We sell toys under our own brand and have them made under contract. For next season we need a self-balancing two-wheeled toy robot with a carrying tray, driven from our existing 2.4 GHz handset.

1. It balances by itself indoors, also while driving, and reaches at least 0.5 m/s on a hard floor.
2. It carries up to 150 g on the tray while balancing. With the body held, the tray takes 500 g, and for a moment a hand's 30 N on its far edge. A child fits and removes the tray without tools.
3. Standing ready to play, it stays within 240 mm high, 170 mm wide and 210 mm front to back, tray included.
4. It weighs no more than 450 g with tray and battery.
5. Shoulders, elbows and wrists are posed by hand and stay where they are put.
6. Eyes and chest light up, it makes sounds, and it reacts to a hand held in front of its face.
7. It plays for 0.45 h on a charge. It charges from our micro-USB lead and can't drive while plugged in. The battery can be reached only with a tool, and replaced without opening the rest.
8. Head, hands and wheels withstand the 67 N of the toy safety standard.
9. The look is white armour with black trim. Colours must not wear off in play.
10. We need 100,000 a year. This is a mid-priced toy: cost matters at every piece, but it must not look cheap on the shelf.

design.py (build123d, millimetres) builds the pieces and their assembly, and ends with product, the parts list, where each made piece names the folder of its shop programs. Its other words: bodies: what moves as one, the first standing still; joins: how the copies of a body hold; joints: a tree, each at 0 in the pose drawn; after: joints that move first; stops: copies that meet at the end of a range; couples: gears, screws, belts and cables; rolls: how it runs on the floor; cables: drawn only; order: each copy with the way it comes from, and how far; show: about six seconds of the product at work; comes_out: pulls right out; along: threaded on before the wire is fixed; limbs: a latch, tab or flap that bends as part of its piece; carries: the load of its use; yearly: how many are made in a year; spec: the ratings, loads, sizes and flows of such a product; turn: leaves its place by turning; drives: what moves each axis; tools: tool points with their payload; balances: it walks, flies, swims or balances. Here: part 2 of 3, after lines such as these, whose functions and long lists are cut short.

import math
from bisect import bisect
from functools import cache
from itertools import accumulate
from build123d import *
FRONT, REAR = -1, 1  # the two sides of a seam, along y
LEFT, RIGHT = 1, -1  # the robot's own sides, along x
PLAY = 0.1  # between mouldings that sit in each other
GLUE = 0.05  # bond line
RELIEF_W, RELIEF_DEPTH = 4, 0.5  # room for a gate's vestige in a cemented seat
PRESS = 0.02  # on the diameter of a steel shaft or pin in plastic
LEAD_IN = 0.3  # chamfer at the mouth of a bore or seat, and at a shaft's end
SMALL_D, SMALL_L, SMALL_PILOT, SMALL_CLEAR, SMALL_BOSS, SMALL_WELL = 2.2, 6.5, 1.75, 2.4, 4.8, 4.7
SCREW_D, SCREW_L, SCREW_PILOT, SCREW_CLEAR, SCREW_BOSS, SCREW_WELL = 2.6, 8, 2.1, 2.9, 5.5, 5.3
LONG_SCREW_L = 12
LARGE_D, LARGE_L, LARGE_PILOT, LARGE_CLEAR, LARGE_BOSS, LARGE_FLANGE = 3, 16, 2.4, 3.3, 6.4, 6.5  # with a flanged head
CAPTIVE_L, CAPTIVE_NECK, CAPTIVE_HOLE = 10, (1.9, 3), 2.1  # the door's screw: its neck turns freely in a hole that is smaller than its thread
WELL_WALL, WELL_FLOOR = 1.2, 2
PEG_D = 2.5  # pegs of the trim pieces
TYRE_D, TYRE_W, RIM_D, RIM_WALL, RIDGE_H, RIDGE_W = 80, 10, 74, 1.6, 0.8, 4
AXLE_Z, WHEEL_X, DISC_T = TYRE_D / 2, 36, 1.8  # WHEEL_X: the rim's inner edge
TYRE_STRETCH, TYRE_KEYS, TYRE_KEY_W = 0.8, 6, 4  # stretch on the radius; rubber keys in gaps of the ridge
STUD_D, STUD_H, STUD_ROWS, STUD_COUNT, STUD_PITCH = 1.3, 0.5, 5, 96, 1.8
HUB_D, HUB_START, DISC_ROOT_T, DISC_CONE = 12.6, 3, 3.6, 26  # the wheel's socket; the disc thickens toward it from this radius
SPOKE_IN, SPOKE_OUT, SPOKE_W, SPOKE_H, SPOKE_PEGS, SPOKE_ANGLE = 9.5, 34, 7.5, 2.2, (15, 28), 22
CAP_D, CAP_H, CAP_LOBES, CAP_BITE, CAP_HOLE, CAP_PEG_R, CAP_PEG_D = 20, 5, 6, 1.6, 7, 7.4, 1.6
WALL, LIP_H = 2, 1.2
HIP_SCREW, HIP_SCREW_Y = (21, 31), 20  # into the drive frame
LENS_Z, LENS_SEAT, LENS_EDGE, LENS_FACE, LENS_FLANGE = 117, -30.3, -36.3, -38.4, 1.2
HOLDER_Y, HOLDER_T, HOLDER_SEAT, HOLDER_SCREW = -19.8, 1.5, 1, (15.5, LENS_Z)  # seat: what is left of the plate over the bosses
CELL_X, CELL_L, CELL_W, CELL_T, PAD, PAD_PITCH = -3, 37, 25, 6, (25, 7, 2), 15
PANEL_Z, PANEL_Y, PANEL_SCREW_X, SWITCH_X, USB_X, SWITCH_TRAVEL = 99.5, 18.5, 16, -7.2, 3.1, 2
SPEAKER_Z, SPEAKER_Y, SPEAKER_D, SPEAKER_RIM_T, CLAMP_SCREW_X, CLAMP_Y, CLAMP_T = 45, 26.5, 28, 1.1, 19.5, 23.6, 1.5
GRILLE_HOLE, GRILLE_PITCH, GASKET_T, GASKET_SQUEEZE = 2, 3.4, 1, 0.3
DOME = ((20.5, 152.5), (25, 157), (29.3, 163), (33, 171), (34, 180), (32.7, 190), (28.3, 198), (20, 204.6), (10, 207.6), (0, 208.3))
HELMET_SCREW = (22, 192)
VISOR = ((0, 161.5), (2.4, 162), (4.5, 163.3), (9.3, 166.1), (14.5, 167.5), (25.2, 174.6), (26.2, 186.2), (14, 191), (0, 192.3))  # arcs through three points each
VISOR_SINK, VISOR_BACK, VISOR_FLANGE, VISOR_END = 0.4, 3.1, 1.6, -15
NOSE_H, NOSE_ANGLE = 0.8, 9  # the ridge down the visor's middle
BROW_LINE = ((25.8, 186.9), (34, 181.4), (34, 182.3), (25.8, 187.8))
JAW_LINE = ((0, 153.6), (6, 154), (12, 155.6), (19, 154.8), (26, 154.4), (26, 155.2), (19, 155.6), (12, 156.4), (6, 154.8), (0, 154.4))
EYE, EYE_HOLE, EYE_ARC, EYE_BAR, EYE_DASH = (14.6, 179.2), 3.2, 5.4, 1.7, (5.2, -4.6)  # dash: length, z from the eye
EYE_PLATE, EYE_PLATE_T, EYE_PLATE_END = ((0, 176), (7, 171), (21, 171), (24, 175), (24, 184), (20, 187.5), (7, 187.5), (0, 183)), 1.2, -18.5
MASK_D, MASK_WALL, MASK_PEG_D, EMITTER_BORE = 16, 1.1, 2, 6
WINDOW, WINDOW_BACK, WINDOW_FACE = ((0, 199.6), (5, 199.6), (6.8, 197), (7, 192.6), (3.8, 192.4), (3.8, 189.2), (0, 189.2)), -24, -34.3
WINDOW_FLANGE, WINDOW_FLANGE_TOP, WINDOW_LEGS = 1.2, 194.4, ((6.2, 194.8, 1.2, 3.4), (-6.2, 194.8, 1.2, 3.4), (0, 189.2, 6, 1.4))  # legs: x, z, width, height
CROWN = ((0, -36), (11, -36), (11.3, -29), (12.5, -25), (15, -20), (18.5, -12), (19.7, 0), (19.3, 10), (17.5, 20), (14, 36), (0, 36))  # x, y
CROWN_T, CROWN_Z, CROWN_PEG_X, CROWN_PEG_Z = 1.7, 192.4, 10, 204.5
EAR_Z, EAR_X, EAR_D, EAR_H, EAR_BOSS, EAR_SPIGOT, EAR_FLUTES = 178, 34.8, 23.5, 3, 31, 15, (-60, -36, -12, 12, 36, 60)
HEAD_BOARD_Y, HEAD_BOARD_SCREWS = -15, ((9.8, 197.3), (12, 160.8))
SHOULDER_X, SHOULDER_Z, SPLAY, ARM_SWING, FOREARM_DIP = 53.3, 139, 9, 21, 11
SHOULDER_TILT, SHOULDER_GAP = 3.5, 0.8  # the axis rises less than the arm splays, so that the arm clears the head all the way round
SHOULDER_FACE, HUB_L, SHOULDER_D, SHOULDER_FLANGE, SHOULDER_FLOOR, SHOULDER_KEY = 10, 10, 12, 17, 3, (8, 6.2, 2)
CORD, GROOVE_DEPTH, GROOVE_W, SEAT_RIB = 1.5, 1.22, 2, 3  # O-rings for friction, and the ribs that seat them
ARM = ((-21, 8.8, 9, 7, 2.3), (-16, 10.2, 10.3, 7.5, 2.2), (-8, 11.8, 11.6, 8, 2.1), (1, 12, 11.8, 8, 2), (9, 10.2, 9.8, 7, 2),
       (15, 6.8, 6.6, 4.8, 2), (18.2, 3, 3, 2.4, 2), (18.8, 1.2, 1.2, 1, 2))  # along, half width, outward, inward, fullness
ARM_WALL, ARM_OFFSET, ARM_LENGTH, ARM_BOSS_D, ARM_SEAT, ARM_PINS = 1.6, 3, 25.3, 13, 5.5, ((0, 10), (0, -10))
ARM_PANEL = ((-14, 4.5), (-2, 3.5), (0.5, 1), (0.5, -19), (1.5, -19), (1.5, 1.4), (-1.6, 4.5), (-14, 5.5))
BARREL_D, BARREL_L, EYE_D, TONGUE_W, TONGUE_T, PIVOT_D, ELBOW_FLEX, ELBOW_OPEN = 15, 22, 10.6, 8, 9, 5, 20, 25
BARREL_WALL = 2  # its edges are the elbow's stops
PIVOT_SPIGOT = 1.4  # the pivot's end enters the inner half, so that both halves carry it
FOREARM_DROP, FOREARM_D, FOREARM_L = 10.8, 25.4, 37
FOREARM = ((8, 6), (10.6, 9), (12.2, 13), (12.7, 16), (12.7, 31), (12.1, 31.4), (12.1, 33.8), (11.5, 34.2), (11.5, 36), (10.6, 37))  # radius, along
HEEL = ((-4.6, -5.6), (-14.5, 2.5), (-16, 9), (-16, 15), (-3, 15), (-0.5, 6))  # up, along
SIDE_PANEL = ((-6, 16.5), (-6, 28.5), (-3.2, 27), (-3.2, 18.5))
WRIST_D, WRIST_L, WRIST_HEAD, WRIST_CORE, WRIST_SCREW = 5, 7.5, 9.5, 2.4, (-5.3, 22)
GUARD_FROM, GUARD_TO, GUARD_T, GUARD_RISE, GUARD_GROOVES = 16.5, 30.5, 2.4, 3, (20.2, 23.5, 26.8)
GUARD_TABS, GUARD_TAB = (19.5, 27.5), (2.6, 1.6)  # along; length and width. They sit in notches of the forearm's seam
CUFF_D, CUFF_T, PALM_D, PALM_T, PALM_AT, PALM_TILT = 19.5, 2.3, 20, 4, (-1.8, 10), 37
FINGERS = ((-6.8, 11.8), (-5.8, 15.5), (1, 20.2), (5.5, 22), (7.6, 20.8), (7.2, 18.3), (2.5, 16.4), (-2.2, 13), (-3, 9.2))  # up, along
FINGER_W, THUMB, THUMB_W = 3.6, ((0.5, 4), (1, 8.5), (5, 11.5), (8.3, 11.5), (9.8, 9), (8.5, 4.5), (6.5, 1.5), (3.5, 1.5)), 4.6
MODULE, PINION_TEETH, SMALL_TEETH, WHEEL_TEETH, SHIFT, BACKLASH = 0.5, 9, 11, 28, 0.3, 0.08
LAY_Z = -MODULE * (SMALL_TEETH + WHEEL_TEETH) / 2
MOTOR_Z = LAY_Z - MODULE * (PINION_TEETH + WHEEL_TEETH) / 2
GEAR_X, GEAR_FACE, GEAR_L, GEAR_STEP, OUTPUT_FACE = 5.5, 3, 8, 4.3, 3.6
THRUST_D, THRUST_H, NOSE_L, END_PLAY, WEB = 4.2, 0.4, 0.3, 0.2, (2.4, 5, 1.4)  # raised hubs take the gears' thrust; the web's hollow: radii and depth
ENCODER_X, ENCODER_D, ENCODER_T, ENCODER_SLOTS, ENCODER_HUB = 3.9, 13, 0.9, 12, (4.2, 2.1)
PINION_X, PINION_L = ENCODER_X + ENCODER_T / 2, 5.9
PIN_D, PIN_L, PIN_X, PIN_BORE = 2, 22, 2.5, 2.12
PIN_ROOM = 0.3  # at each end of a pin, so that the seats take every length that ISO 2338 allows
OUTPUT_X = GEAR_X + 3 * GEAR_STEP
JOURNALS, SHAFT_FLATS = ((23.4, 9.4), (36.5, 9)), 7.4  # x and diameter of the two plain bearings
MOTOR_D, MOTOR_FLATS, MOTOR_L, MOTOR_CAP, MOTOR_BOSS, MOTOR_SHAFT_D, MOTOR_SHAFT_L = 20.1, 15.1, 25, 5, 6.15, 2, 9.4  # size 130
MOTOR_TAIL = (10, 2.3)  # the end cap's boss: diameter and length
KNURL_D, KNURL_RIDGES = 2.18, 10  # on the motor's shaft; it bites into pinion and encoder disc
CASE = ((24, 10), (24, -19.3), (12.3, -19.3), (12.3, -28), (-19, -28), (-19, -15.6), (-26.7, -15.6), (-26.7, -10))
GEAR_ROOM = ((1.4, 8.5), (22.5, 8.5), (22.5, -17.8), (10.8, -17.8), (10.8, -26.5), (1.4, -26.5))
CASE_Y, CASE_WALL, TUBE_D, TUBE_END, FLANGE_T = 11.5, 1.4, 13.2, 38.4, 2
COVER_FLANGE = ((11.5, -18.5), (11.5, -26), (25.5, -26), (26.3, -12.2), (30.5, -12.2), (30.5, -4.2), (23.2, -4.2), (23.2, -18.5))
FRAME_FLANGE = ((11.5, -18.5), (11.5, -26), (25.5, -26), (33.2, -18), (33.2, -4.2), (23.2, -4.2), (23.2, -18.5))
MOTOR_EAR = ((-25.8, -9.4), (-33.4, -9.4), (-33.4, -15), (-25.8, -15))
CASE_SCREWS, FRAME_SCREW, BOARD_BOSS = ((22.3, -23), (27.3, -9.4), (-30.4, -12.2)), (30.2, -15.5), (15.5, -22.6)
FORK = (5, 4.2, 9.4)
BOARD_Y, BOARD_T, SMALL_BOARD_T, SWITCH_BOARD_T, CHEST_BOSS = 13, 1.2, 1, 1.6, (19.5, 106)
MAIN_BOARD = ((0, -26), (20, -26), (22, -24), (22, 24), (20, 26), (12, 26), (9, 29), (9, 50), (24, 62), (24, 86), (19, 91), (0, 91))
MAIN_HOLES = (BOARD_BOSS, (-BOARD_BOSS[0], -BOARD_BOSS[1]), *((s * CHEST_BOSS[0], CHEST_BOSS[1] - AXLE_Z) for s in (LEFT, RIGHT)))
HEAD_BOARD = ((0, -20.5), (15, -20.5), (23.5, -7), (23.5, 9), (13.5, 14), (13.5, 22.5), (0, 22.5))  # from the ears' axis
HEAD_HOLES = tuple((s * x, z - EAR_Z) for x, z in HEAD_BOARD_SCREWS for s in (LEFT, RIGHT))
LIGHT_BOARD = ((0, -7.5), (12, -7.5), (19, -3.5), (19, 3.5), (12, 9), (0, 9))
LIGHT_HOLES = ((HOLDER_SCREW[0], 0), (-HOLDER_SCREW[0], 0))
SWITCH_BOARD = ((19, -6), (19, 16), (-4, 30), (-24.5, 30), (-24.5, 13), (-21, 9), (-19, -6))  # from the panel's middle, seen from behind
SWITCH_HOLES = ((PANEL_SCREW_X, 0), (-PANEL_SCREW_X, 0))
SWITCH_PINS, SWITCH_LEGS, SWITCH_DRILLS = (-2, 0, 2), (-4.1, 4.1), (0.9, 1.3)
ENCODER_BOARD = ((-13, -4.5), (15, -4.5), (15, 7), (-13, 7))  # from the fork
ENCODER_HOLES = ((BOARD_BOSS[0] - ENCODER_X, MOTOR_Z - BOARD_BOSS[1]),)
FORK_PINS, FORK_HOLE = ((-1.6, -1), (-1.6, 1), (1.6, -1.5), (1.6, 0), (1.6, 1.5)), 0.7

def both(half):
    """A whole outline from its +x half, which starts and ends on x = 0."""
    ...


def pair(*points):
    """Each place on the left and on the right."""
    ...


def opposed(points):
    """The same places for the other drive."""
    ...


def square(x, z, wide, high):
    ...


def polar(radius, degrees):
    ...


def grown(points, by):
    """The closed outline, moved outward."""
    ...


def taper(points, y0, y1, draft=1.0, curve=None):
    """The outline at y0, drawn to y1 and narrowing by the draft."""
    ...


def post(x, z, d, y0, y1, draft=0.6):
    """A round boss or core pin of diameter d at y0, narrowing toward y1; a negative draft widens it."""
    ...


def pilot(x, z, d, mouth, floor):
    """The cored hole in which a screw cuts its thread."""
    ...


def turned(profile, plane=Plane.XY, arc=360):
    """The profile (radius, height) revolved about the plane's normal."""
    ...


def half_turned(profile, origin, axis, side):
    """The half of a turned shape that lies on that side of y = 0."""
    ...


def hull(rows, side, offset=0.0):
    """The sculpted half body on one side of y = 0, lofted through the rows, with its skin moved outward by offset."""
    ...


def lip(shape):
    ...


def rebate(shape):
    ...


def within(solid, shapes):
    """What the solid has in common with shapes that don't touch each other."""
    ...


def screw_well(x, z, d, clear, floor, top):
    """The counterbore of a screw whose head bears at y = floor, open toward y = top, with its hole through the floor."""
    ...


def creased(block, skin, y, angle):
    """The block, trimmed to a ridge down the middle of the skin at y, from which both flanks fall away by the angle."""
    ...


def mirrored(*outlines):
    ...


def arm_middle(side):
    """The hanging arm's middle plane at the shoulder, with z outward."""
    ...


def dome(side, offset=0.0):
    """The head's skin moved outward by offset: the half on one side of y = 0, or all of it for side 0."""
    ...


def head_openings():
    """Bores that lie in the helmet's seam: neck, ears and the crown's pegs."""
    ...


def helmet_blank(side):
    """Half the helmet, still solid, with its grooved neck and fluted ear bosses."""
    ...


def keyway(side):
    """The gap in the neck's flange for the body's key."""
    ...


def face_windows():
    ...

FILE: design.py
def make_helmet_front():
    with BuildPart() as room:
        add(dome(FRONT, -WALL))
        add([*(post(x, z, SCREW_BOSS, 0, -40, -0.6) for x, z in pair(HELMET_SCREW)),
             *(post(x, z, SMALL_BOSS, HEAD_BOARD_Y, -40, -0.6) for x, z in pair(*HEAD_BOARD_SCREWS))], mode=Mode.SUBTRACT)
    with BuildPart() as helmet:
        add(helmet_blank(FRONT))
        lines = [taper(o, -11, -45, -0.6) - dome(FRONT, -0.4) for o in mirrored(BROW_LINE)] + [taper(both(JAW_LINE), -3, -45, -0.6) - dome(FRONT, -0.4)]
        add(lines, mode=Mode.SUBTRACT)
        add(room.part, mode=Mode.SUBTRACT)
        add(lip(dome))
        add([*head_openings(), *face_windows(), keyway(FRONT),
             *(pilot(x, z, SCREW_PILOT, 0, -17) for x, z in pair(HELMET_SCREW)),
             *(pilot(x, z, SMALL_PILOT, HEAD_BOARD_Y, HEAD_BOARD_Y - 7.5) for x, z in pair(*HEAD_BOARD_SCREWS))], mode=Mode.SUBTRACT)
    return helmet.part


def make_helmet_rear():
    wells = [post(x, z, SCREW_WELL + 2 * WELL_WALL, 0, 40, -0.6) for x, z in pair(HELMET_SCREW)]
    with BuildPart() as helmet:
        add(helmet_blank(REAR))
        add(dome(REAR, -WALL).cut(*wells), mode=Mode.SUBTRACT)
        add(rebate(dome), mode=Mode.SUBTRACT)
        add([*head_openings(), keyway(REAR)], mode=Mode.SUBTRACT)
        add([cut for x, z in pair(HELMET_SCREW) for cut in screw_well(x, z, SCREW_WELL, SCREW_CLEAR, WELL_FLOOR, 40)], mode=Mode.SUBTRACT)
    return helmet.part


def eye_marks(by):
    """The arch over each eye and the dash under it."""
    with BuildPart() as marks:
        with BuildSketch(Plane.XZ.offset(-EYE_PLATE_END)):
            for x, z in pair(EYE):
                arch = Edge.make_three_point_arc(*((x + u, z + v) for u, v in (polar(EYE_ARC, a) for a in (12, 90, 168))))
                SlotArc(arch, EYE_BAR + 2 * by)
                with Locations((x, z + EYE_DASH[1])):
                    SlotOverall(EYE_DASH[0] + 2 * by, EYE_BAR + 2 * by)
        extrude(amount=18, taper=0.7)
    return marks.part.solids()


def make_visor():
    with BuildPart() as visor:
        add(within(dome(FRONT, -VISOR_SINK), [taper(both(VISOR), VISOR_END, -45, 0.6, "arcs")]))
        add(creased(taper(grown(both(VISOR), -0.5), -20, -45, 0.6, "arcs"), dome(0, NOSE_H - VISOR_SINK), -max(DOME)[0], NOSE_ANGLE))
        add(within(dome(FRONT, -WALL - GLUE), [taper(grown(both(VISOR), VISOR_FLANGE), VISOR_END, -45, 0.6, "arcs")]))
        add(dome(FRONT, -VISOR_BACK), mode=Mode.SUBTRACT)
        add([*eye_marks(2 * PLAY), *(post(x, z, EYE_HOLE, -10, -45, 0) for x, z in pair(EYE)),
             *(post(x, z, SCREW_BOSS + 4 * PLAY, 0, -40, -0.6) for x, z in pair(HELMET_SCREW)),  # notches in the flange, round the helmet's bosses
             taper(grown(both(WINDOW), PLAY), -10, -45, 0)], mode=Mode.SUBTRACT)
    return visor.part


def make_eye_lens():
    """One blue light guide behind the visor, whose arches and dashes reach through it."""
    with BuildPart() as lens:
        add(within(dome(FRONT, -VISOR_BACK - GLUE), [taper(both(EYE_PLATE), EYE_PLATE_END, -45, 0.6)]))
        add(within(dome(FRONT, -VISOR_SINK + 0.2), eye_marks(PLAY)))
        add(dome(FRONT, -VISOR_BACK - EYE_PLATE_T), mode=Mode.SUBTRACT)
        add([post(x, z, EYE_HOLE, -10, -45, 0) for x, z in pair(EYE)], mode=Mode.SUBTRACT)
    return lens.part


def make_eye_mask():
    """Two cups between board and eye lens; a tube in each keeps the infrared emitter apart from the blue lamps."""
    back, front = HEAD_BOARD_Y, -32
    with BuildPart() as mask:
        add([post(x, z, MASK_D, back, front) for x, z in pair(EYE)])
        add([post(x, z, MASK_D - 2 * MASK_WALL - 0.2, back, front, -0.6) for x, z in pair(EYE)], mode=Mode.SUBTRACT)
        add([taper(square(0, EYE[1], 2 * EYE[0] + MASK_D - 1.5, 1.5), back, front, 0.6), *(post(x, z, EMITTER_BORE + 2 * MASK_WALL, back, front) for x, z in pair(EYE))])
        add([post(x, z, EMITTER_BORE, back, front, -0.6) for x, z in pair(EYE)], mode=Mode.SUBTRACT)
        add(dome(FRONT, -VISOR_BACK - EYE_PLATE_T - GLUE), mode=Mode.INTERSECT)
        add(post(0, EYE[1], MASK_PEG_D, back - 1.5, back + BOARD_T, 0))  # enters the board
    return mask.part


def window_body(offset):
    low, high = WINDOW[-1][1], WINDOW[0][1]
    with BuildPart() as body:
        add(taper(grown(both(WINDOW), offset), WINDOW_BACK, WINDOW_FACE - offset, 0.6))
        for origin, normal in (((0, WINDOW_FACE + 2.8, high), (0, -1, 0.42)), ((0, WINDOW_FACE + 0.8, low), (0, -1, -0.25)),
                               *(((s * 4, WINDOW_FACE + 0.9, 196), (s * 0.9, -1, lean)) for s in (LEFT, RIGHT) for lean in (0.2, -0.25))):
            split(bisect_by=Plane(origin, z_dir=normal).offset(offset), keep=Keep.BOTTOM)
    return body.part


def make_forehead_window():
    """Goes in from behind: its flange bears on the visor and its three legs on the head board, so that it is trapped."""
    flange = taper(grown(both(WINDOW), WINDOW_FLANGE), WINDOW_BACK, -35, 0.6).split(Plane.XY.offset(WINDOW_FLANGE_TOP), Keep.BOTTOM)
    with BuildPart() as window:
        add([window_body(0), flange & dome(FRONT, -VISOR_BACK - GLUE)])
        add(window_body(-1.2), mode=Mode.SUBTRACT)
        add([taper(square(*leg), WINDOW_BACK, HEAD_BOARD_Y, 0.6) for leg in WINDOW_LEGS])
    return window.part


def crown_notch():
    """Room for the forehead window."""
    return taper(grown(both([*WINDOW[:4], (WINDOW[3][0] + 0.1, CROWN_Z - 1), (0, CROWN_Z - 1)]), PLAY), -20, -36, 0)


def crown_half(side):
    """Each helmet half carries its own part of the crown, so that the head can be opened."""
    with BuildPart() as crown:
        with BuildSketch(Plane.XY.offset(CROWN_Z)) as plan:
            Polygon(*both(CROWN), align=None)
            fillet([v for v in plan.vertices() if abs(v.Y) < 26], 14)
        extrude(amount=25, dir=(0, 0, 1), taper=1)
        add(dome(0, GLUE), mode=Mode.SUBTRACT)
        with Locations(*pair((CROWN_PEG_X, 0, CROWN_PEG_Z))):
            Cylinder(PEG_D / 2, 8, align=(Align.CENTER, Align.CENTER, Align.MIN))
        add(dome(0, CROWN_T), mode=Mode.INTERSECT)
        add(crown_notch(), mode=Mode.SUBTRACT)
        split(bisect_by=Plane.XZ, keep=Keep.TOP if side == FRONT else Keep.BOTTOM)
    return crown.part


def make_crown_front():
    return crown_half(FRONT)


def make_crown_rear():
    return crown_half(REAR)


def make_ear_cap():
    r, s = EAR_D / 2, EAR_SPIGOT / 2
    with BuildPart() as cap:
        with BuildSketch(Plane.XZ):
            with BuildLine():
                Polyline((0, EAR_H - 1.7), (s - 1.4, 0.8), (s - 1.3, -2.5), (s - 0.4, -2.5), (s, -2.1), (s, 0), (r, 0), (r, 0.8))
                RadiusArc((r, 0.8), (r - 1, 1.9), -1.2)
                TangentArc((0, EAR_H), (r - 1, 1.9), tangent=(1, 0))
                Line((0, EAR_H), (0, EAR_H - 1.7))
            make_face()
        revolve(axis=Axis.Z)
    return cap.part


# ---------------------------------------------------------------- arms

def along_y(profile, x, z):
    return turned(profile, Plane((x, 0, z), (1, 0, 0), (0, 1, 0)))


def shoulder_key(by):
    """The pocket for the hub's key, which lies level while the arm is swung forward."""
    along, across = Vector(polar(1, ARM_SWING)), Vector(polar(1, ARM_SWING + 90))
    return [tuple(Vector(ARM_OFFSET, 0) + along * u + across * v)[:2] for u, v in grown(square(0, 0, *SHOULDER_KEY[:2]), by)]


def upper_arm_half(side):
    """Half an upper arm along z, with the saddle and the eye of the elbow. FRONT is the outer half."""
    elbow, saddle = -ARM_LENGTH, BARREL_D + 0.6
    with BuildPart() as arm:
        add(hull(ARM, side))
        add(hull(ARM, side, -ARM_WALL) - post(0, elbow, saddle + 2 * ARM_WALL, -side, side * 15, -0.6) - post(0, elbow + 1, saddle + 5, -side, side * 15, -0.6),
            mode=Mode.SUBTRACT)
        add(post(0, elbow, saddle, -side, side * 15, -0.6), mode=Mode.SUBTRACT)
        with BuildSketch(Plane.XZ):
            with Locations((0, elbow)):
                Circle(EYE_D / 2)
                Rectangle(TONGUE_W, saddle / 2 + 1, align=(Align.CENTER, Align.MIN))
        extrude(amount=TONGUE_T / 2, dir=(0, side, 0), taper=0.7)
        add([post(0, elbow, PIVOT_D + 2 * PLAY, 0, side * TONGUE_T, -0.6), post(0, elbow, PIVOT_D + 2 * GROOVE_DEPTH, 0, side * GROOVE_W / 2, 0)], mode=Mode.SUBTRACT)
    return arm.part


@cache
def make_upper_arm_outer_left():
    with BuildPart() as arm:
        add(upper_arm_half(FRONT))
        add(taper(ARM_PANEL, -2, -15, -0.6) - hull(ARM, FRONT, -0.4), mode=Mode.SUBTRACT)  # panel line
        add(within(hull(ARM, FRONT, -1), [post(ARM_OFFSET, 0, LARGE_BOSS, 0, -15, -0.6), *(post(x, z, 3.4, 0, -15, -0.6) for x, z in ARM_PINS)]))
        braces = [[(ARM_OFFSET - 0.5, 0), (ARM_OFFSET + 0.5, 0), (x + 0.5, z), (x - 0.5, z)] for x, z in ARM_PINS]
        for rib in (square(0, 0, 30, 1), *braces):  # they tie the screw's boss to wall and pins
            add(taper(rib, -0.5, -15, -0.6) & hull(ARM, FRONT, -1))
        add([post(ARM_OFFSET, 0, LARGE_BOSS, 0, ARM_SEAT), *(post(x, z, 1.9, 0, 2.5, 2) for x, z in ARM_PINS)])
        add(pilot(ARM_OFFSET, 0, LARGE_PILOT, ARM_SEAT, -8.5), mode=Mode.SUBTRACT)
    return arm.part


@cache
def make_upper_arm_inner_left():
    with BuildPart() as arm:
        add(upper_arm_half(REAR))
        add(post(ARM_OFFSET, 0, ARM_BOSS_D, SHOULDER_FACE - PLAY, 2, -1) - hull(ARM, REAR, -1))
        add(within(hull(ARM, REAR, -0.7), [post(ARM_OFFSET, 0, LARGE_BOSS + 2.4, ARM_SEAT - 0.5, 15, -1), *(post(x, z, 4.2, 0, 15, -0.6) for x, z in ARM_PINS)]))
        add([taper(shoulder_key(GLUE), SHOULDER_FACE, SHOULDER_FACE - SHOULDER_KEY[2] - 2 * PLAY, 0), post(ARM_OFFSET, 0, LARGE_CLEAR, 0, 15, 0),
             post(ARM_OFFSET, 0, LARGE_BOSS + 0.4, 0, ARM_SEAT, 0), *(post(x, z, 2, 0, 3, 0) for x, z in ARM_PINS)], mode=Mode.SUBTRACT)
    return arm.part


def make_upper_arm_outer_right():
    return mirror(make_upper_arm_outer_left(), Plane.YZ)


def make_upper_arm_inner_right():
    return mirror(make_upper_arm_inner_left(), Plane.YZ)


def make_shoulder_hub():
    """A flanged cup that the body's shells trap; its key and one screw tie it to the upper arm, whose boss lies on the slanted seat."""
    r, end, slant = SHOULDER_D / 2, -SHOULDER_GAP - HUB_L - PLAY, SPLAY - SHOULDER_TILT
    seat = Plane.XY.rotated((-slant, 0, 0))
    with BuildPart() as well:
        add(turned([(0, end - 2), (r - 1.4, end - 2), (r - 1.8, 0), (0, 0)]))
        split(bisect_by=seat.offset(-SHOULDER_FLOOR), keep=Keep.BOTTOM)
    with BuildPart() as hub:
        with BuildSketch(Plane.XZ):
            Polygon((0, 1), (0, end - 1.5), (SHOULDER_FLANGE / 2, end - 1.5), (SHOULDER_FLANGE / 2, end), (r + 0.03, end), (r - 0.09, -SHOULDER_GAP), (r - 0.7, 1), align=None)
        revolve(axis=Axis.Z)
        split(bisect_by=seat, keep=Keep.BOTTOM)
        with BuildSketch(seat):
            Rectangle(*SHOULDER_KEY[:2])
        extrude(amount=SHOULDER_KEY[2], taper=slant + 1)
        add(well.part, mode=Mode.SUBTRACT)
        Hole(LARGE_CLEAR / 2 + 0.2)  # the screw stands square to the seat
    return hub.part


def elbow_block(side, offset):
    """The elbow's barrel and the heel under it."""
    with BuildPart() as block:
        with BuildSketch(Plane.XZ):
            Circle(BARREL_D / 2 + offset)
        extrude(amount=BARREL_L / 2 + offset, dir=(0, side, 0), taper=1)
        fillet(block.faces().sort_by(Axis((0, 0, 0), (0, side, 0)))[-1].edges(), 2.2 + offset)
        add(taper(grown(HEEL, offset - 0.3), 0, side * (BARREL_L / 2 - 1 + offset), 3))
    return block.part


def wrist_bore():
    """Through the forearm's end and the rib behind it, which seats the O-ring."""
    r, end = WRIST_D / 2, FOREARM_L - WRIST_L
    return turned([(0, end - 1), (r + GROOVE_DEPTH, end - 0.9), (r + GROOVE_DEPTH, end + GROOVE_W - 0.1), (r + PLAY, end + GROOVE_W), (r + PLAY, FOREARM_L + 1), (0, FOREARM_L + 1.2)],
                  Plane((-FOREARM_DROP, 0, 0), (0, 1, 0), (0, 0, 1)))


def elbow_slot():
    """The gap in the barrel through which the upper arm's tongue swings; its ends are the elbow's stops."""
    drawn = -(ARM_SWING + FOREARM_DIP)  # of the tongue, from the forearm's x toward its z
    first, last = drawn + ELBOW_FLEX, drawn - ELBOW_OPEN
    ends = [[tuple(Vector(polar(reach, angle)) + Vector(polar(TONGUE_W / 2 + 0.02, angle + way * 90)))[:2] for reach in (3, BARREL_D / 2 + 1)]
            for angle, way in ((first, 1), (last, -1))]
    return taper([*ends[0], polar(BARREL_D / 2 + 3, (first + last) / 2), *ends[1][::-1]], -TONGUE_T / 2 - 0.2, TONGUE_T / 2 + 0.2, 0)


def guard_notches():
    """Gaps in the seam under the forearm, for the guard's tabs"""
    length, wide = GUARD_TAB
    return [taper(square(-FOREARM_DROP - FOREARM_D / 2 + 1, z, 4, length + PLAY), -wide - GLUE, wide + GLUE, 0) for z in GUARD_TABS]


@cache
def forearm_half(side):
    """Half a forearm along z, with the elbow's axis at the origin and x up."""
    axis, end = (-FOREARM_DROP, 0, 0), FOREARM_L - WRIST_L
    inner = [(r - ARM_WALL - 0.2, z + lift) for (r, z), lift in zip(FOREARM[:4], (1.7, 0.8, 0.3, 0))]
    r = inner[-1][0]
    room = [(0, inner[0][1] - 0.3), *inner, (r, end - 0.2), (0, end + 0.1)]
    gap = [(0, end + SEAT_RIB - 0.1), (r - 0.7, end + SEAT_RIB + 0.2), (r - 1.2, FOREARM_L - 1.9), (0, FOREARM_L - 1.5)]
    with BuildPart() as arm:
        add(half_turned([(0, FOREARM[0][1] - 0.3), *FOREARM, (0, FOREARM_L + 0.15)], axis, (0, 0, 1), side))
        add(elbow_block(side, 0))
        add(taper(SIDE_PANEL, side * 8, side * 14, 3) & half_turned([(0, 10), (FOREARM_D / 2 + 0.5, 10), (FOREARM_D / 2 + 0.5, 30), (0, 30)], axis, (0, 0, 1), side))
        add([*(half_turned(hollow, axis, (0, 0, 1), side) for hollow in (room, gap)), elbow_block(side, -BARREL_WALL)], mode=Mode.SUBTRACT)
        add([wrist_bore(), elbow_slot(), *guard_notches()], mode=Mode.SUBTRACT)
    return arm.part


def forearm_skin(side, offset):
    return half_turned([(0, 17), (FOREARM_D / 2 + offset, 17), (FOREARM_D / 2 + offset, 30), (0, 30)], (-FOREARM_DROP, 0, 0), (0, 0, 1), side)


def forearm_outer(side):
    """The half that carries the elbow's pivot and the screws' bosses."""
    thrust, face = side * (TONGUE_T / 2 + PLAY), side * BARREL_L / 2
    end, r = -thrust - side * PIVOT_SPIGOT, PIVOT_D / 2
    pivot = [(0, thrust), (r + 0.035, thrust), (r - 0.07, end + side * 0.7), (r - 0.45, end), (0, end)]  # its tapered end opens the O-ring
    with BuildPart() as arm:
        add(forearm_half(side))
        add([post(0, 0, PIVOT_D + 2, thrust, face - side, -0.6), along_y(pivot, 0, 0),
             post(*WRIST_SCREW, SMALL_BOSS, 0, side * 15, -0.6) & forearm_skin(side, -1)])
        add([pilot(0, 0, SMALL_PILOT, end, face - 2 * side), pilot(*WRIST_SCREW, SMALL_PILOT, 0, side * 9.5),
             along_y([(2.2, face + side), (2.4, face - side * 0.4), (3, face - side * 0.4), (3.2, face + side)], 0, 0)], mode=Mode.SUBTRACT)
    return arm.part


def forearm_wells():
    return [(0, 0, TONGUE_T / 2 + PLAY + PIVOT_SPIGOT), (*WRIST_SCREW, 0)]


def forearm_inner(side):
    """The half with the screws' wells."""
    thrust, tube = TONGUE_T / 2 + PLAY, SMALL_WELL + 2 * WELL_WALL
    with BuildPart() as arm:
        add(forearm_half(side))
        add([post(0, 0, tube, side * thrust, side * (BARREL_L / 2 - 1), -0.6), post(*WRIST_SCREW, tube, 0, side * 15, -0.6) & forearm_skin(side, -1)])
        add([cut for x, z, y in forearm_wells() for cut in screw_well(x, z, SMALL_WELL, SMALL_CLEAR, side * (y + WELL_FLOOR), side * 15)], mode=Mode.SUBTRACT)
        add(post(0, 0, PIVOT_D + 0.07, 0, side * (thrust + PIVOT_SPIGOT), 0), mode=Mode.SUBTRACT)
    return arm.part


def make_forearm_outer_left():
    return forearm_outer(FRONT)


def make_forearm_inner_left():
    return forearm_inner(REAR)


def make_forearm_outer_right():
    return forearm_outer(REAR)


def make_forearm_inner_right():
    return forearm_inner(FRONT)


def guard_relief():
    """A pocket between the guard's tabs, over the forearm's gate"""
    return taper(square(-FOREARM_D / 2, (GUARD_FROM + GUARD_TO) / 2, 2 * RELIEF_DEPTH, RELIEF_W), -RELIEF_W / 2, RELIEF_W / 2, 0)


def make_forearm_guard():
    """Half of the ribbed band under a forearm, located by two tabs and cemented to one forearm half; z is the forearm's axis, x is up. It fits either way round."""
    inner, outer, quarter = FOREARM_D / 2 + PLAY, FOREARM_D / 2 + GUARD_T, Plane.XY.rotated((0, 0, 90))
    band = [(inner, GUARD_FROM), (outer - 0.6, GUARD_FROM + 0.2), (outer, GUARD_FROM + 0.9), (outer, GUARD_TO - 0.9), (outer - 0.6, GUARD_TO - 0.2), (inner, GUARD_TO)]
    with BuildPart() as guard:
        add(turned(band, quarter, 90))
        add([turned([(outer + 0.2, z - 0.8), (outer - 1, z - 0.4), (outer - 1, z + 0.4), (outer + 0.2, z + 0.8)], quarter, 90) for z in GUARD_GROOVES], mode=Mode.SUBTRACT)
        add(Solid.make_loft([Wire.make_polygon([(x, r, z) for r, z in grown(band, by)]) for x, by in ((0, 0), (GUARD_RISE, -0.25))], ruled=True))  # the plain end
        with BuildSketch(Plane.YZ.offset(-inner - 0.4)):  # tabs
            with Locations(*((0, z) for z in GUARD_TABS)):
                Rectangle(*GUARD_TAB[::-1], align=(Align.MIN, Align.CENTER))
        extrude(amount=2.2)
        add(guard_relief(), mode=Mode.SUBTRACT)
    return guard.part


def wrist_core():
    """Hollows the hand's peg and wrist."""
    return turned([(0, -WRIST_L - 4), (WRIST_CORE / 2 + 0.2, -WRIST_L - 4), (WRIST_CORE / 2, 5), (0, 5.5)])


def make_hand():
    """z runs from the cuff to the fingertips, x is up."""
    r, peg, neck = CUFF_D / 2, WRIST_D / 2, -WRIST_L - 0.4
    facing = polar(1, 90 - PALM_TILT)
    with BuildPart() as hand:
        with BuildSketch(Plane.YZ):  # cuff, wrist and the mushroom peg that the forearm traps
            Polygon((0, neck - 1.8), (WRIST_HEAD / 2 - 0.4, neck - 1.6), (WRIST_HEAD / 2, neck - 1.2), (WRIST_HEAD / 2, neck - 0.1), (peg, neck), (peg, 0),
                    (r, 0.1), (r, CUFF_T - 0.6), (r - 0.7, CUFF_T), (3, CUFF_T + 0.3), (2.4, 7.5), (0, 8), align=None)
        revolve(axis=Axis.Z)
        palm = Plane((PALM_AT[0], 0, PALM_AT[1]), (0, 1, 0), (facing[0], 0, facing[1]))
        with BuildSketch(Plane(palm.origin, palm.x_dir, palm.x_dir.cross(palm.z_dir))):  # the domed back of the hand
            with BuildLine():
                Polyline((0, -PALM_T), (0, 0), (PALM_D / 2 - 0.6, -0.2), (PALM_D / 2, -0.9))
                ThreePointArc((PALM_D / 2, -0.9), (PALM_D / 4, 0.8 - PALM_T), (0, -PALM_T))
            make_face()
        revolve(axis=Axis(palm.origin, palm.z_dir))
        for side in (FRONT, REAR):  # four fingers, the outer two a little smaller, and the thumb
            add([taper(FINGERS, 0, side * FINGER_W), taper(grown(FINGERS, -0.4), side * FINGER_W, side * 2 * FINGER_W), taper(THUMB, 0, side * THUMB_W / 2, 6)])
        add(wrist_core(), mode=Mode.SUBTRACT)
    return hand.part


# ---------------------------------------------------------------- wheels: z points outward from the rim's inner edge

def shaft_end(by=0.0):
    """The output shaft's section where it has two flats."""
    with BuildSketch() as section:
        Circle(JOURNALS[1][1] / 2 - 0.1 + by)
        Rectangle(SHAFT_FLATS + 2 * by, TUBE_D, mode=Mode.INTERSECT)
    return section.sketch


def ridge(seat, by):
    """The ridge round a seat of this radius, with the gaps that key the tyre; by: the room at its sides."""
    mid, foot, top = TYRE_W / 2, seat - 0.2, seat + RIDGE_H
    with BuildPart() as ring:
        with BuildSketch(Plane.XZ):
            low, high = mid - RIDGE_W / 2 - by, mid + RIDGE_W / 2 + by
            Polygon((foot - 0.8, low), (foot, low), (top, low + 1), (top, high - 1), (foot, high), (foot - 0.8, high), align=None)
        revolve(axis=Axis.Z)
        with PolarLocations(seat, TYRE_KEYS, 180 / TYRE_KEYS):
            Box(4, TYRE_KEY_W - by, 2 * TYRE_W, mode=Mode.SUBTRACT)
    return ring.solids()


def make_wheel():
    r, back = RIM_D / 2, TYRE_W - DISC_T
    with BuildPart() as wheel:
        with BuildSketch(Plane.XZ):  # disc, rim and hub
            Polygon((0, TYRE_W), (0, HUB_START), (HUB_D / 2 - 0.1, HUB_START), (HUB_D / 2, TYRE_W - DISC_ROOT_T - 0.6), (HUB_D / 2 + 0.7, TYRE_W - DISC_ROOT_T),
                    (DISC_CONE, back), (r - RIM_WALL - 0.2, back), (r - RIM_WALL, 0), (r - 0.1, 0), (r, TYRE_W / 2), (r - 0.1, TYRE_W), align=None)
        revolve(axis=Axis.Z)
        add(ridge(r, 0))
        extrude(Plane.XY.offset(back) * shaft_end(0.01), amount=HUB_START - back, taper=-0.5, mode=Mode.SUBTRACT)
        chamfer(wheel.faces().filter_by(Plane.XY).filter_by_position(Axis.Z, HUB_START - 0.01, HUB_START + 0.01).face().inner_wires().edges(), LEAD_IN)
        with BuildSketch(Plane.XY.offset(TYRE_W)):
            Circle(SCREW_CLEAR / 2)
            for radius in SPOKE_PEGS:
                with PolarLocations(radius, 3):
                    Circle(PEG_D / 2 + GLUE)
            with Locations((CAP_PEG_R, 0)):
                Circle(CAP_PEG_D / 2 + GLUE)
        extrude(amount=-TYRE_W, mode=Mode.SUBTRACT)
    return wheel.part


def make_tyre():
    r, edge, tread, mid = RIM_D / 2 - TYRE_STRETCH, RIM_D / 2 - PLAY, TYRE_D / 2 - STUD_H, TYRE_W / 2
    with BuildPart() as tyre:
        with BuildSketch(Plane.XZ):
            Polygon((r, 1), (edge, 0), (tread - 0.2, 0), (tread, 0.2), (tread, TYRE_W - 0.2), (tread - 0.2, TYRE_W), (edge, TYRE_W), (r, TYRE_W - 1), align=None)
        revolve(axis=Axis.Z)
        add(ridge(r, GLUE), mode=Mode.SUBTRACT)
        studs = []
        for row in range(STUD_ROWS):  # staggered rows
            for k in range(STUD_COUNT):
                x, y = polar(1, (k + row % 2 / 2) * 360 / STUD_COUNT)
                foot = ((tread - 0.2) * x, (tread - 0.2) * y, mid + (row - STUD_ROWS // 2) * STUD_PITCH)
                studs.append(Solid.make_cylinder(STUD_D / 2, STUD_H + 0.2, Plane(foot, (0, 0, 1), (x, y, 0))))
        add(studs, clean=False)
    return tyre.part


def make_spoke():
    w = SPOKE_W / 2
    with BuildPart() as spoke:
        with BuildSketch() as plan:
            Polygon((SPOKE_IN, -w + 1), (SPOKE_IN + 2, -w), (SPOKE_OUT, -w), (SPOKE_OUT, w), (SPOKE_IN + 2, w), (SPOKE_IN, w - 1), align=None)
            fillet(plan.vertices().group_by(Axis.X)[-1], 2.5)
        extrude(amount=SPOKE_H)
        chamfer(spoke.faces().sort_by(Axis.Z)[-1].edges(), 0.9)
        with BuildSketch():  # cemented into the wheel
            with Locations(*((radius, 0) for radius in SPOKE_PEGS)):
                Circle(PEG_D / 2)
        extrude(amount=-DISC_T - 0.8)
        chamfer(spoke.edges().group_by(Axis.Z)[0], 0.3)
    return spoke.part


def make_hub_cap():
    bite = 5  # radius of the hollows between the lobes
    with BuildPart() as cap:
        with BuildSketch():
            Circle(CAP_D / 2)
            with PolarLocations(CAP_D / 2 - CAP_BITE + bite, CAP_LOBES):
                Circle(bite, mode=Mode.SUBTRACT)
        extrude(amount=CAP_H, taper=6)
        with BuildSketch(Plane.XZ):
            Polygon((0, -1), (SCREW_CLEAR / 2, -1), (SCREW_CLEAR / 2, 1.2), (CAP_HOLE / 2 - 0.3, 1.2), (CAP_HOLE / 2 - 0.1, CAP_H - 0.5), (CAP_HOLE / 2 + 0.4, CAP_H), (0, CAP_H), align=None)
            Polygon((4.6, 0), (5.9, 0), (5.8, CAP_H - 2), (4.7, CAP_H - 2), align=None)  # cored
        revolve(axis=Axis.Z, mode=Mode.SUBTRACT)
        with Locations((CAP_PEG_R, 0)):  # clocks it to the spokes
            Cylinder(CAP_PEG_D / 2, DISC_T, align=(Align.CENTER, Align.CENTER, Align.MAX))
    return cap.part

# ---------------------------------------------------------------- drive block

def teeth(count, shift, turn=0.0):
    """An involute spur gear's outline, 20 degrees, with a tooth on +x before it is turned."""
    pitch, angle = MODULE * count / 2, math.radians(20)
    base, root, tip = pitch * math.cos(angle), pitch + MODULE * (shift - 1.25), pitch + MODULE * (shift + (0.85 if shift > 0 else 1))

    def half(r):
        lean = math.acos(min(base / r, 1))
        width = (MODULE * (math.pi / 2 + 2 * shift * math.tan(angle)) - BACKLASH / 2) / (2 * pitch)
        return math.degrees(width + math.tan(angle) - angle - math.tan(lean) + lean)

    edges, middle = [], (base + tip) / 2
    for k in range(count):
        at = turn + 360 * k / count
        for way in (-1, 1):
            edges.append(Edge.make_line(polar(root, at + way * half(base)), polar(base, at + way * half(base))))
            edges.append(Edge.make_three_point_arc(*(polar(r, at + way * half(r)) for r in (base, middle, tip))))
        edges.append(Edge.make_line(polar(tip, at - half(tip)), polar(tip, at + half(tip))))
        edges.append(Edge.make_line(polar(root, at + half(base)), polar(root, at + 360 / count - half(base))))
    return Face(Wire(edges))


def bore(d, start, end, through=False):
    """A bore along z with a lead-in where it starts, and at its end too if it goes through."""
    r, way = d / 2, math.copysign(LEAD_IN, end - start)
    far = [(r, end - way), (r + LEAD_IN, end)] if through else [(r, end)]
    return turned([(0, start), (r + LEAD_IN, start), (r, start + way), *far, (0, end)])


def make_pinion():
    """Pressed on until the shaft's end meets the floor of its bore; it pushes the encoder disc to its place ahead of it."""
    with BuildPart() as pinion:
        with BuildSketch():
            add(teeth(PINION_TEETH, SHIFT))
        extrude(amount=PINION_L)
        add(bore(MOTOR_SHAFT_D - PRESS, 0, MOTOR_SHAFT_L - PINION_X), mode=Mode.SUBTRACT)
    return pinion.part


def web_hollow():
    """The web is thinner than rim and hub; the gate lies on its floor, below all running faces."""
    hub, rim, deep = WEB
    return turned([(hub, 0), (rim, 0), (rim - 0.1, deep), (hub + 0.1, deep)])


def make_compound_gear():
    r = THRUST_D / 2
    with BuildPart() as gear:
        with BuildSketch():
            add(teeth(WHEEL_TEETH, -SHIFT, 180 / WHEEL_TEETH))
        extrude(amount=GEAR_FACE)
        with BuildSketch(Plane.XY.offset(GEAR_FACE)):
            add(teeth(SMALL_TEETH, SHIFT))
        extrude(amount=GEAR_L - GEAR_FACE - NOSE_L)
        add(turned([(0, -THRUST_H), (r - 0.2, -THRUST_H), (r, 0), (r, GEAR_L - NOSE_L), (r - 0.2, GEAR_L), (0, GEAR_L)]))
        add([web_hollow(), bore(PIN_BORE, -THRUST_H, GEAR_L, through=True)], mode=Mode.SUBTRACT)
    return gear.part


def make_output_gear():
    """The last wheel with the shaft that carries the road wheel; z = 0 is the inner face of its teeth."""
    (_, inner), (_, outer) = JOURNALS
    shoulder, end = WHEEL_X + HUB_START - OUTPUT_X, WHEEL_X + TYRE_W - DISC_T - OUTPUT_X
    seat, collar = PIN_X + PIN_L - OUTPUT_X + PIN_ROOM, OUTPUT_FACE + THRUST_H
    with BuildPart() as gear:
        with BuildSketch():
            add(teeth(WHEEL_TEETH, -SHIFT, 180 / WHEEL_TEETH))
        extrude(amount=OUTPUT_FACE)
        with BuildSketch(Plane.XZ):  # thrust hub, thrust collar and the shaft between its two bearings
            Polygon((0, -THRUST_H), (THRUST_D / 2 - 0.2, -THRUST_H), (THRUST_D / 2, 0), (inner / 2 + 1.1, OUTPUT_FACE), (inner / 2 + 0.9, collar), (inner / 2, collar),
                    (inner / 2, collar + 2.2), (outer / 2 + 0.04, shoulder - 4), (outer / 2 - 0.02, shoulder), (0, shoulder), align=None)
        revolve(axis=Axis.Z)
        extrude(Plane.XY.offset(end).rotated((0, 0, -SPOKE_ANGLE)) * shaft_end(-0.02), amount=shoulder - end, taper=-0.5)
        chamfer(gear.faces().sort_by(Axis.Z)[-1].edges(), LEAD_IN)
        with BuildSketch(Plane.XZ):  # the shaft's core, and the pilot for the wheel's screw
            Polygon((0, seat), (0.65, seat), (0.55, end - 13), (0, end - 13), align=None)
            Polygon((0, end - 11.5), (SCREW_PILOT / 2 - 0.1, end - 11.5), (SCREW_PILOT / 2 + 0.03, end - 0.4), (SCREW_PILOT / 2 + 0.3, end), (0, end), align=None)
        revolve(axis=Axis.Z, mode=Mode.SUBTRACT)
        add([web_hollow(), bore(PIN_BORE, -THRUST_H, seat)], mode=Mode.SUBTRACT)
    return gear.part


def make_encoder_disc():
    with BuildPart() as disc:
        with BuildSketch():
            Circle(ENCODER_D / 2)
            with PolarLocations(ENCODER_D / 2, ENCODER_SLOTS, 180 / ENCODER_SLOTS):
                Rectangle(4.4, 1.3, mode=Mode.SUBTRACT)
        extrude(amount=-ENCODER_T)
        Cylinder(ENCODER_HUB[0] / 2, ENCODER_HUB[1], align=(Align.CENTER, Align.CENTER, Align.MAX))
        add(bore(MOTOR_SHAFT_D - PRESS, -ENCODER_HUB[1], 0, through=True), mode=Mode.SUBTRACT)
    return disc.part


def along_x(profile, z):
    return turned(profile, Plane((0, 0, z), (0, 1, 0), (1, 0, 0)))


def seat_mouth(start, end, z, r, side):
    """The lead-in along both edges of a half seat of this radius."""
    section = [(start, side * y, z + way * wide) for way, y, wide in ((1, 0, r + LEAD_IN), (1, LEAD_IN + 0.2, r - 0.2), (-1, LEAD_IN + 0.2, r - 0.2), (-1, 0, r + LEAD_IN))]
    return Solid.extrude(Face(Wire.make_polygon(section)), (end - start, 0, 0))


def case_rooms(side):
    """What one drive's half case leaves free: gear room, motor bay, and the seats that lie in the seam."""
    floor, (first, inner), (second, outer) = side * (CASE_Y - CASE_WALL), *JOURNALS
    thrust = GEAR_X - THRUST_H - END_PLAY
    with BuildPart() as gears:
        add(taper(GEAR_ROOM, 0, floor, 0.6))
        for z, face in ((LAY_Z, thrust), (0, thrust + GEAR_STEP)):  # posts that carry the pins and take the thrust of the gears' hubs
            add([taper(square(face - 0.65, z, 1.3, 3.8), 0, side * CASE_Y, -0.6), taper(square(face / 2, z, face - 1, 1.2), 0, side * CASE_Y, -0.6)], mode=Mode.SUBTRACT)
        add(taper(square(GEAR_X + 2 * GEAR_STEP + GEAR_L + END_PLAY + 0.65, LAY_Z, 1.3, 3.8), 0, side * CASE_Y, -0.6), mode=Mode.SUBTRACT)  # and at the lay pin's far end
    wide, stop, nose, seat = MOTOR_FLATS / 2 + 0.15, -MOTOR_L - 0.15, MOTOR_BOSS / 2 + GLUE, (PIN_D - PRESS) / 2
    bay = [(0.15, MOTOR_Z + wide), (stop, MOTOR_Z + wide), (stop, MOTOR_Z - wide), (0.15, MOTOR_Z - wide)]
    tail, back = MOTOR_TAIL[0] / 2 + 0.2, stop - MOTOR_TAIL[1] - 0.2
    shaft = [(0, first - 2), (inner / 2 + PLAY, first - 2), (inner / 2 + PLAY, first + 1), (TUBE_D / 2 - CASE_WALL, first + 1.2), (TUBE_D / 2 - CASE_WALL, second - 1.4),
             (outer / 2 + PLAY, second - 1.2), (outer / 2 + PLAY, TUBE_END + 1), (0, TUBE_END + 1.2)]
    start, pins = PIN_X - PIN_ROOM, ((LAY_Z, PIN_X + PIN_L + PIN_ROOM), (0, OUTPUT_X))
    mouths = (*((start, end, z, seat) for z, end in pins), (-1, 2, MOTOR_Z, nose), (first - 2, first + 2, 0, inner / 2 + PLAY), (second - 2, TUBE_END + 1, 0, outer / 2 + PLAY))
    return [gears.part, taper(bay, 0, floor, 0.6), along_x(shaft, 0), along_x([(0, -1), (nose, -1), (nose, 2), (0, 2)], MOTOR_Z),
            along_x([(0, back - 0.1), (tail, back), (tail, stop + 1), (0, stop + 1)], MOTOR_Z),
            *(along_x([(0, start), (seat, start), (seat, end), (0, end)], z) for z, end in pins), *(seat_mouth(*mouth, side) for mouth in mouths)]


def case_fittings(side, flange):
    """One drive's bearing tube, screw flanges and the boss for a board."""
    tube = [(0, CASE[0][0] - 1), (TUBE_D / 2, CASE[0][0] - 1), (TUBE_D / 2, TUBE_END - 0.4), (TUBE_D / 2 - 0.4, TUBE_END - 0.1), (0, TUBE_END)]
    return [half_turned(tube, (0, 0, 0), (1, 0, 0), side), taper(flange, 0, side * FLANGE_T), taper(MOTOR_EAR, 0, side * FLANGE_T),
            post(*BOARD_BOSS, SMALL_BOSS, side * BOARD_Y, 0, -0.6), taper(square(BOARD_BOSS[0] - 2, BOARD_BOSS[1] + 1.7, 4.5, 4.5), 0, side * (CASE_Y - 1), 0.6)]


def opposite(shapes):
    return [*shapes, *(s.rotate(Axis.Y, 180) for s in shapes)]


def make_gearbox_cover():
    with BuildPart() as cover:
        add(taper(grown([*CASE, (0, CASE[-1][1]), (0, CASE[0][1])], -GLUE), 0, -CASE_Y, 0.6))
        add(case_fittings(FRONT, COVER_FLANGE))
        add(case_rooms(FRONT), mode=Mode.SUBTRACT)
        add([pilot(*BOARD_BOSS, SMALL_PILOT, -BOARD_Y, -1.5), *(post(x, z, SMALL_CLEAR, 0, -FLANGE_T, 0) for x, z in CASE_SCREWS)], mode=Mode.SUBTRACT)
    return cover.part


def make_drive_frame():
    """The rear half of both gearboxes in one ribbed piece."""
    hips = [(x, z - AXLE_Z) for x, z in pair(HIP_SCREW)]
    with BuildPart() as frame:
        add(taper([*CASE, *opposed(CASE)], 0, CASE_Y, 0.6))
        add(opposite([*case_fittings(REAR, FRAME_FLANGE), *(post(x, z, SMALL_BOSS, 7.5, 0, -0.6) for x, z in CASE_SCREWS),
                      post(ENCODER_X - 10, MOTOR_Z, 3, BOARD_Y, CASE_Y - 0.5, 0)]))
        add([post(x, z, SCREW_BOSS, HIP_SCREW_Y, CASE_Y - 0.5, -0.6) for x, z in hips])
        with BuildSketch(Plane.XZ.offset(-CASE_Y)):  # ribs
            Rectangle(2 * hips[0][0] + 1.1, -2 * hips[0][1] + 1.1)
            Rectangle(2 * hips[0][0] - 1.1, -2 * hips[0][1] - 1.1, mode=Mode.SUBTRACT)
            Rectangle(1.1, -2 * hips[0][1])
            Rectangle(2 * hips[0][0], 1.1)
        extrude(amount=-2.5, taper=1)
        add(opposite(case_rooms(REAR)), mode=Mode.SUBTRACT)
        add([*opposite([pilot(*BOARD_BOSS, SMALL_PILOT, BOARD_Y, 1.5), post(*FRAME_SCREW, SCREW_CLEAR, 0, FLANGE_T, 0),
                        taper(square(ENCODER_X + PLAY, MOTOR_Z, FORK[0] + 0.1, FORK[1] + 0.3), CASE_Y - CASE_WALL - 0.5, BOARD_Y, 0),
                        *(pilot(x, z, SMALL_PILOT, 0, 6) for x, z in CASE_SCREWS)]),
             *(pilot(x, z, SCREW_PILOT, HIP_SCREW_Y, CASE_Y + 0.3) for x, z in hips)], mode=Mode.SUBTRACT)
    return frame.part


# ---------------------------------------------------------------- boards

def board(points, holes, thick, others=()):
    """A bare board; others: (x, y, diameter) of the holes for parts that are pieces of their own."""
    with BuildPart() as plate:
        with BuildSketch() as plan:
            Polygon(*points, align=None)
            fillet(plan.vertices(), 1)
            for x, y, d in (*((x, y, SMALL_CLEAR) for x, y in holes), *others):
                with Locations((x, y)):
                    Circle(d / 2, mode=Mode.SUBTRACT)
        extrude(amount=thick, dir=(0, 0, 1))
    return plate.part


def make_main_board():
    return board(both(MAIN_BOARD), MAIN_HOLES, BOARD_T)


def make_head_board():
    return board(both(HEAD_BOARD), HEAD_HOLES, BOARD_T, [(0, EYE[1] - EAR_Z, MASK_PEG_D + PLAY)])


def make_light_board():
    return board(both(LIGHT_BOARD), LIGHT_HOLES, SMALL_BOARD_T)


def make_switch_board():
    return board(SWITCH_BOARD, SWITCH_HOLES, SWITCH_BOARD_T, [(x - SWITCH_X, 0, d) for xs, d in zip((SWITCH_PINS, SWITCH_LEGS), SWITCH_DRILLS) for x in xs])


def make_encoder_board():
    return board(ENCODER_BOARD, ENCODER_HOLES, SMALL_BOARD_T, [(x, y, FORK_HOLE) for x, y in FORK_PINS])


# ---------------------------------------------------------------- bought parts

def tapping_screw(d, length):
    r, high = 0.95 * d, 0.83 * d
    with BuildPart() as screw:
        with BuildSketch(Plane.XZ):
            Polygon((0, -length), (0.1 * d, -length), (d / 2, 0.8 * d - length), (d / 2, 0), (r, 0), (r, 0.58 * high), (0.66 * r, high), (0, high), align=None)
        revolve(axis=Axis.Z)
        with BuildSketch(Plane.XY.offset(high)):  # cross recess
            Rectangle(d, d / 5)
            Rectangle(d / 5, d)
        extrude(amount=-0.6 * high, mode=Mode.SUBTRACT)
    return screw.part


def make_small_screw():
    return tapping_screw(SMALL_D, SMALL_L)


def make_screw():
    return tapping_screw(SCREW_D, SCREW_L)


def make_long_screw():
    return tapping_screw(SCREW_D, LONG_SCREW_L)


def make_flanged_screw():
    with BuildPart() as screw:
        add(tapping_screw(LARGE_D, LARGE_L))
        Cylinder(LARGE_FLANGE / 2, 0.7, align=(Align.CENTER, Align.CENTER, Align.MIN))
    return screw.part


def make_captive_screw():
    r, length = CAPTIVE_NECK[0] / 2, CAPTIVE_NECK[1]
    with BuildPart() as screw:
        add(tapping_screw(SCREW_D, CAPTIVE_L))
        add(turned([(r, 0), (SCREW_D, 0), (SCREW_D, -length), (r, -length)]), mode=Mode.SUBTRACT)
    return screw.part


def o_ring(inside):
    with BuildPart() as ring:
        Torus((inside + CORD) / 2, CORD / 2)
    return ring.part


def make_shoulder_ring():
    return o_ring(SHOULDER_D)


def make_small_ring():
    return o_ring(PIVOT_D)


def make_gear_pin():
    with BuildPart() as pin:
        Cylinder(PIN_D / 2, PIN_L, align=(Align.CENTER, Align.CENTER, Align.MIN))
        chamfer(pin.edges().filter_by(GeomType.CIRCLE), 0.2)
    return pin.part


def make_motor():
    with BuildPart() as motor:
        for less, top, length in ((0, 0, MOTOR_L - MOTOR_CAP), (1, MOTOR_CAP - MOTOR_L, MOTOR_CAP)):  # can and end cap
            with BuildSketch(Plane.XY.offset(top)):
                Circle((MOTOR_D - less) / 2)
                Rectangle(MOTOR_FLATS - less, MOTOR_D + 1, mode=Mode.INTERSECT)
            extrude(amount=-length)
        fillet(motor.faces().sort_by(Axis.Z)[-1].edges(), 0.9)
        Cylinder(MOTOR_BOSS / 2, 1.7, align=(Align.CENTER, Align.CENTER, Align.MIN))
        Cylinder(MOTOR_SHAFT_D / 2 + 0.02, 5.2, mode=Mode.SUBTRACT)
        with Locations((0, 0, -MOTOR_L)):
            Cylinder(MOTOR_TAIL[0] / 2, MOTOR_TAIL[1], align=(Align.CENTER, Align.CENTER, Align.MAX))
            with Locations((0, 6.6), (0, -6.6)):  # terminals
                Box(2, 0.4, 3, align=(Align.CENTER, Align.CENTER, Align.MAX))
    return motor.part


def make_motor_shaft():
    with BuildPart() as shaft:
        with Locations((0, 0, -2.5)):
            Cylinder(MOTOR_SHAFT_D / 2, MOTOR_SHAFT_L + 2.5, align=(Align.CENTER, Align.CENTER, Align.MIN))
        chamfer(shaft.edges().group_by(Axis.Z)[-1], 0.2)
        with BuildSketch(Plane.XY.offset(2)):
            with PolarLocations(0, KNURL_RIDGES):
                Polygon((0.9, -0.2), (KNURL_D / 2, 0), (0.9, 0.2), align=None)
        extrude(amount=MOTOR_SHAFT_L - 2.4)
    return shaft.part


def make_encoder_fork():
    with BuildPart() as fork:
        Box(FORK[0] - 0.3, FORK[1], FORK[2], align=(Align.CENTER, Align.CENTER, Align.MAX))
        with Locations((0, 0, -FORK[2])):
            Box(2, FORK[1], 7.4, mode=Mode.SUBTRACT)
        with Locations(*FORK_PINS):
            Cylinder(0.25, 2, align=(Align.CENTER, Align.CENTER, Align.MIN))
    return fork.part


def make_cell():
    with BuildPart() as cell:
        Box(CELL_L, CELL_W, CELL_T, align=(Align.CENTER, Align.CENTER, Align.MIN))
        fillet(cell.edges().filter_by(Axis.X), 1.8)
    return cell.part


def make_cell_pad():
    with BuildPart() as pad:
        Box(*PAD, align=(Align.CENTER, Align.CENTER, Align.MAX))
    return pad.part


def make_speaker():
    r = SPEAKER_D / 2
    with BuildPart() as speaker:
        with BuildSketch(Plane.XZ):  # rim, cone, basket and magnet
            Polygon((r, 0), (r - 2, 0), (r - 2, -0.5), (5, -1.8), (0, -0.8), (0, -5), (6.75, -5), (6.75, -3.1), (r - 2.6, -3.1), (r - 2.3, -SPEAKER_RIM_T), (r, -SPEAKER_RIM_T), align=None)
        revolve(axis=Axis.Z)
        with Locations((0, -9, -3.1)):  # terminals
            Box(5, 3.5, 0.7, align=(Align.CENTER, Align.CENTER, Align.MAX))
    return speaker.part


def make_speaker_gasket():
    with BuildPart() as gasket:
        Cylinder(SPEAKER_D / 2, GASKET_T, align=(Align.CENTER, Align.CENTER, Align.MAX))
        Hole(SPEAKER_D / 2 - 2)
    return gasket.part


def make_switch_body():
    with BuildPart() as body:
        Box(8.6, 4.4, 4.5, align=(Align.CENTER, Align.CENTER, Align.MIN))
        with Locations((0, 0, 4.5)):
            Box(SWITCH_TRAVEL + 2.2, 1.7, 2, mode=Mode.SUBTRACT)
        with Locations(*((x, 0) for x in SWITCH_PINS)):
            Box(0.6, 0.4, 3, align=(Align.CENTER, Align.CENTER, Align.MAX))
        with Locations(*((x, 0) for x in SWITCH_LEGS)):
            Box(0.3, 1.1, 3, align=(Align.CENTER, Align.CENTER, Align.MAX))
    return body.part


def make_switch_lever():
    with BuildPart() as lever:
        with Locations((-SWITCH_TRAVEL / 2, 0, 3.55)):
            Box(2, 1.5, 4.95, align=(Align.CENTER, Align.CENTER, Align.MIN))
    return lever.part


# ---------------------------------------------------------------- places

SIDES = (LEFT, RIGHT)
HOME = Location()
BLOCK = Pos(0, 0, AXLE_Z)
DRIVES = (BLOCK, BLOCK * Rot(0, 180, 0))
WHEEL_TURNS = (0, 180 - 4 * 360 / WHEEL_TEETH)


def facing(x, y, z, way):
    """A place whose z axis points to the front or to the rear."""
    return Location(Plane((x, y, z), (-way, 0, 0), (0, way, 0)))


def spindle(x, z, turn=0.0):
    """A place on an axis of the left drive, with z outward and x upward before it is turned."""
    return Location(Plane((x, 0, z), (0, 0, 1), (1, 0, 0))) * Rot(0, 0, turn)


def arm_plane(side, swing):
    """The arm's plane at the shoulder, with y inward and z up, swung forward."""
    middle, (up, back) = arm_middle(side), polar(1, swing)
    along = middle.y_dir * up + Vector(0, back, 0)
    return Plane(middle.origin, along.cross(middle.z_dir), along)


def upper_arm(side):
    return Location(arm_plane(side, ARM_SWING)) * Pos(-side * ARM_OFFSET, 0, 0)


def forearm(side):
    plane = arm_plane(side, -90 - FOREARM_DIP)
    return Location(Plane((upper_arm(side) * Pos(0, 0, -ARM_LENGTH)).position, plane.x_dir * side, plane.z_dir))


def wrist(side, along=0.0):
    return forearm(side) * Pos(-FOREARM_DROP, 0, along)


WHEELS = [drive * spindle(WHEEL_X, 0, turn - SPOKE_ANGLE) for drive, turn in zip(DRIVES, WHEEL_TURNS)]
ENCODER_BOARDS = [drive * Location(Plane((ENCODER_X, BOARD_Y, MOTOR_Z), (1, 0, 0), (0, 1, 0))) for drive in DRIVES]
MAIN_PLACE = facing(0, -BOARD_Y, AXLE_Z, FRONT)
HEAD_PLACE = facing(0, HEAD_BOARD_Y + BOARD_T, EAR_Z, FRONT)
LIGHT_PLACE = facing(0, HOLDER_Y + SMALL_BOARD_T, LENS_Z, FRONT)
PANEL_PLACE = facing(0, PANEL_Y - SWITCH_BOARD_T, PANEL_Z, REAR)
SWITCH_PLACE = facing(SWITCH_X, PANEL_Y, PANEL_Z, REAR)

if __name__ == "__main__":
    small_screw, screw, long_screw, flanged_screw = make_small_screw(), make_screw(), make_long_screw(), make_flanged_screw()
    wheel, tyre, spoke, hub_cap = make_wheel(), make_tyre(), make_spoke(), make_hub_cap()
    cover, motor, motor_shaft, pinion, disc = make_gearbox_cover(), make_motor(), make_motor_shaft(), make_pinion(), make_encoder_disc()
    gear, output_gear, pin, encoder_board, fork = make_compound_gear(), make_output_gear(), make_gear_pin(), make_encoder_board(), make_encoder_fork()
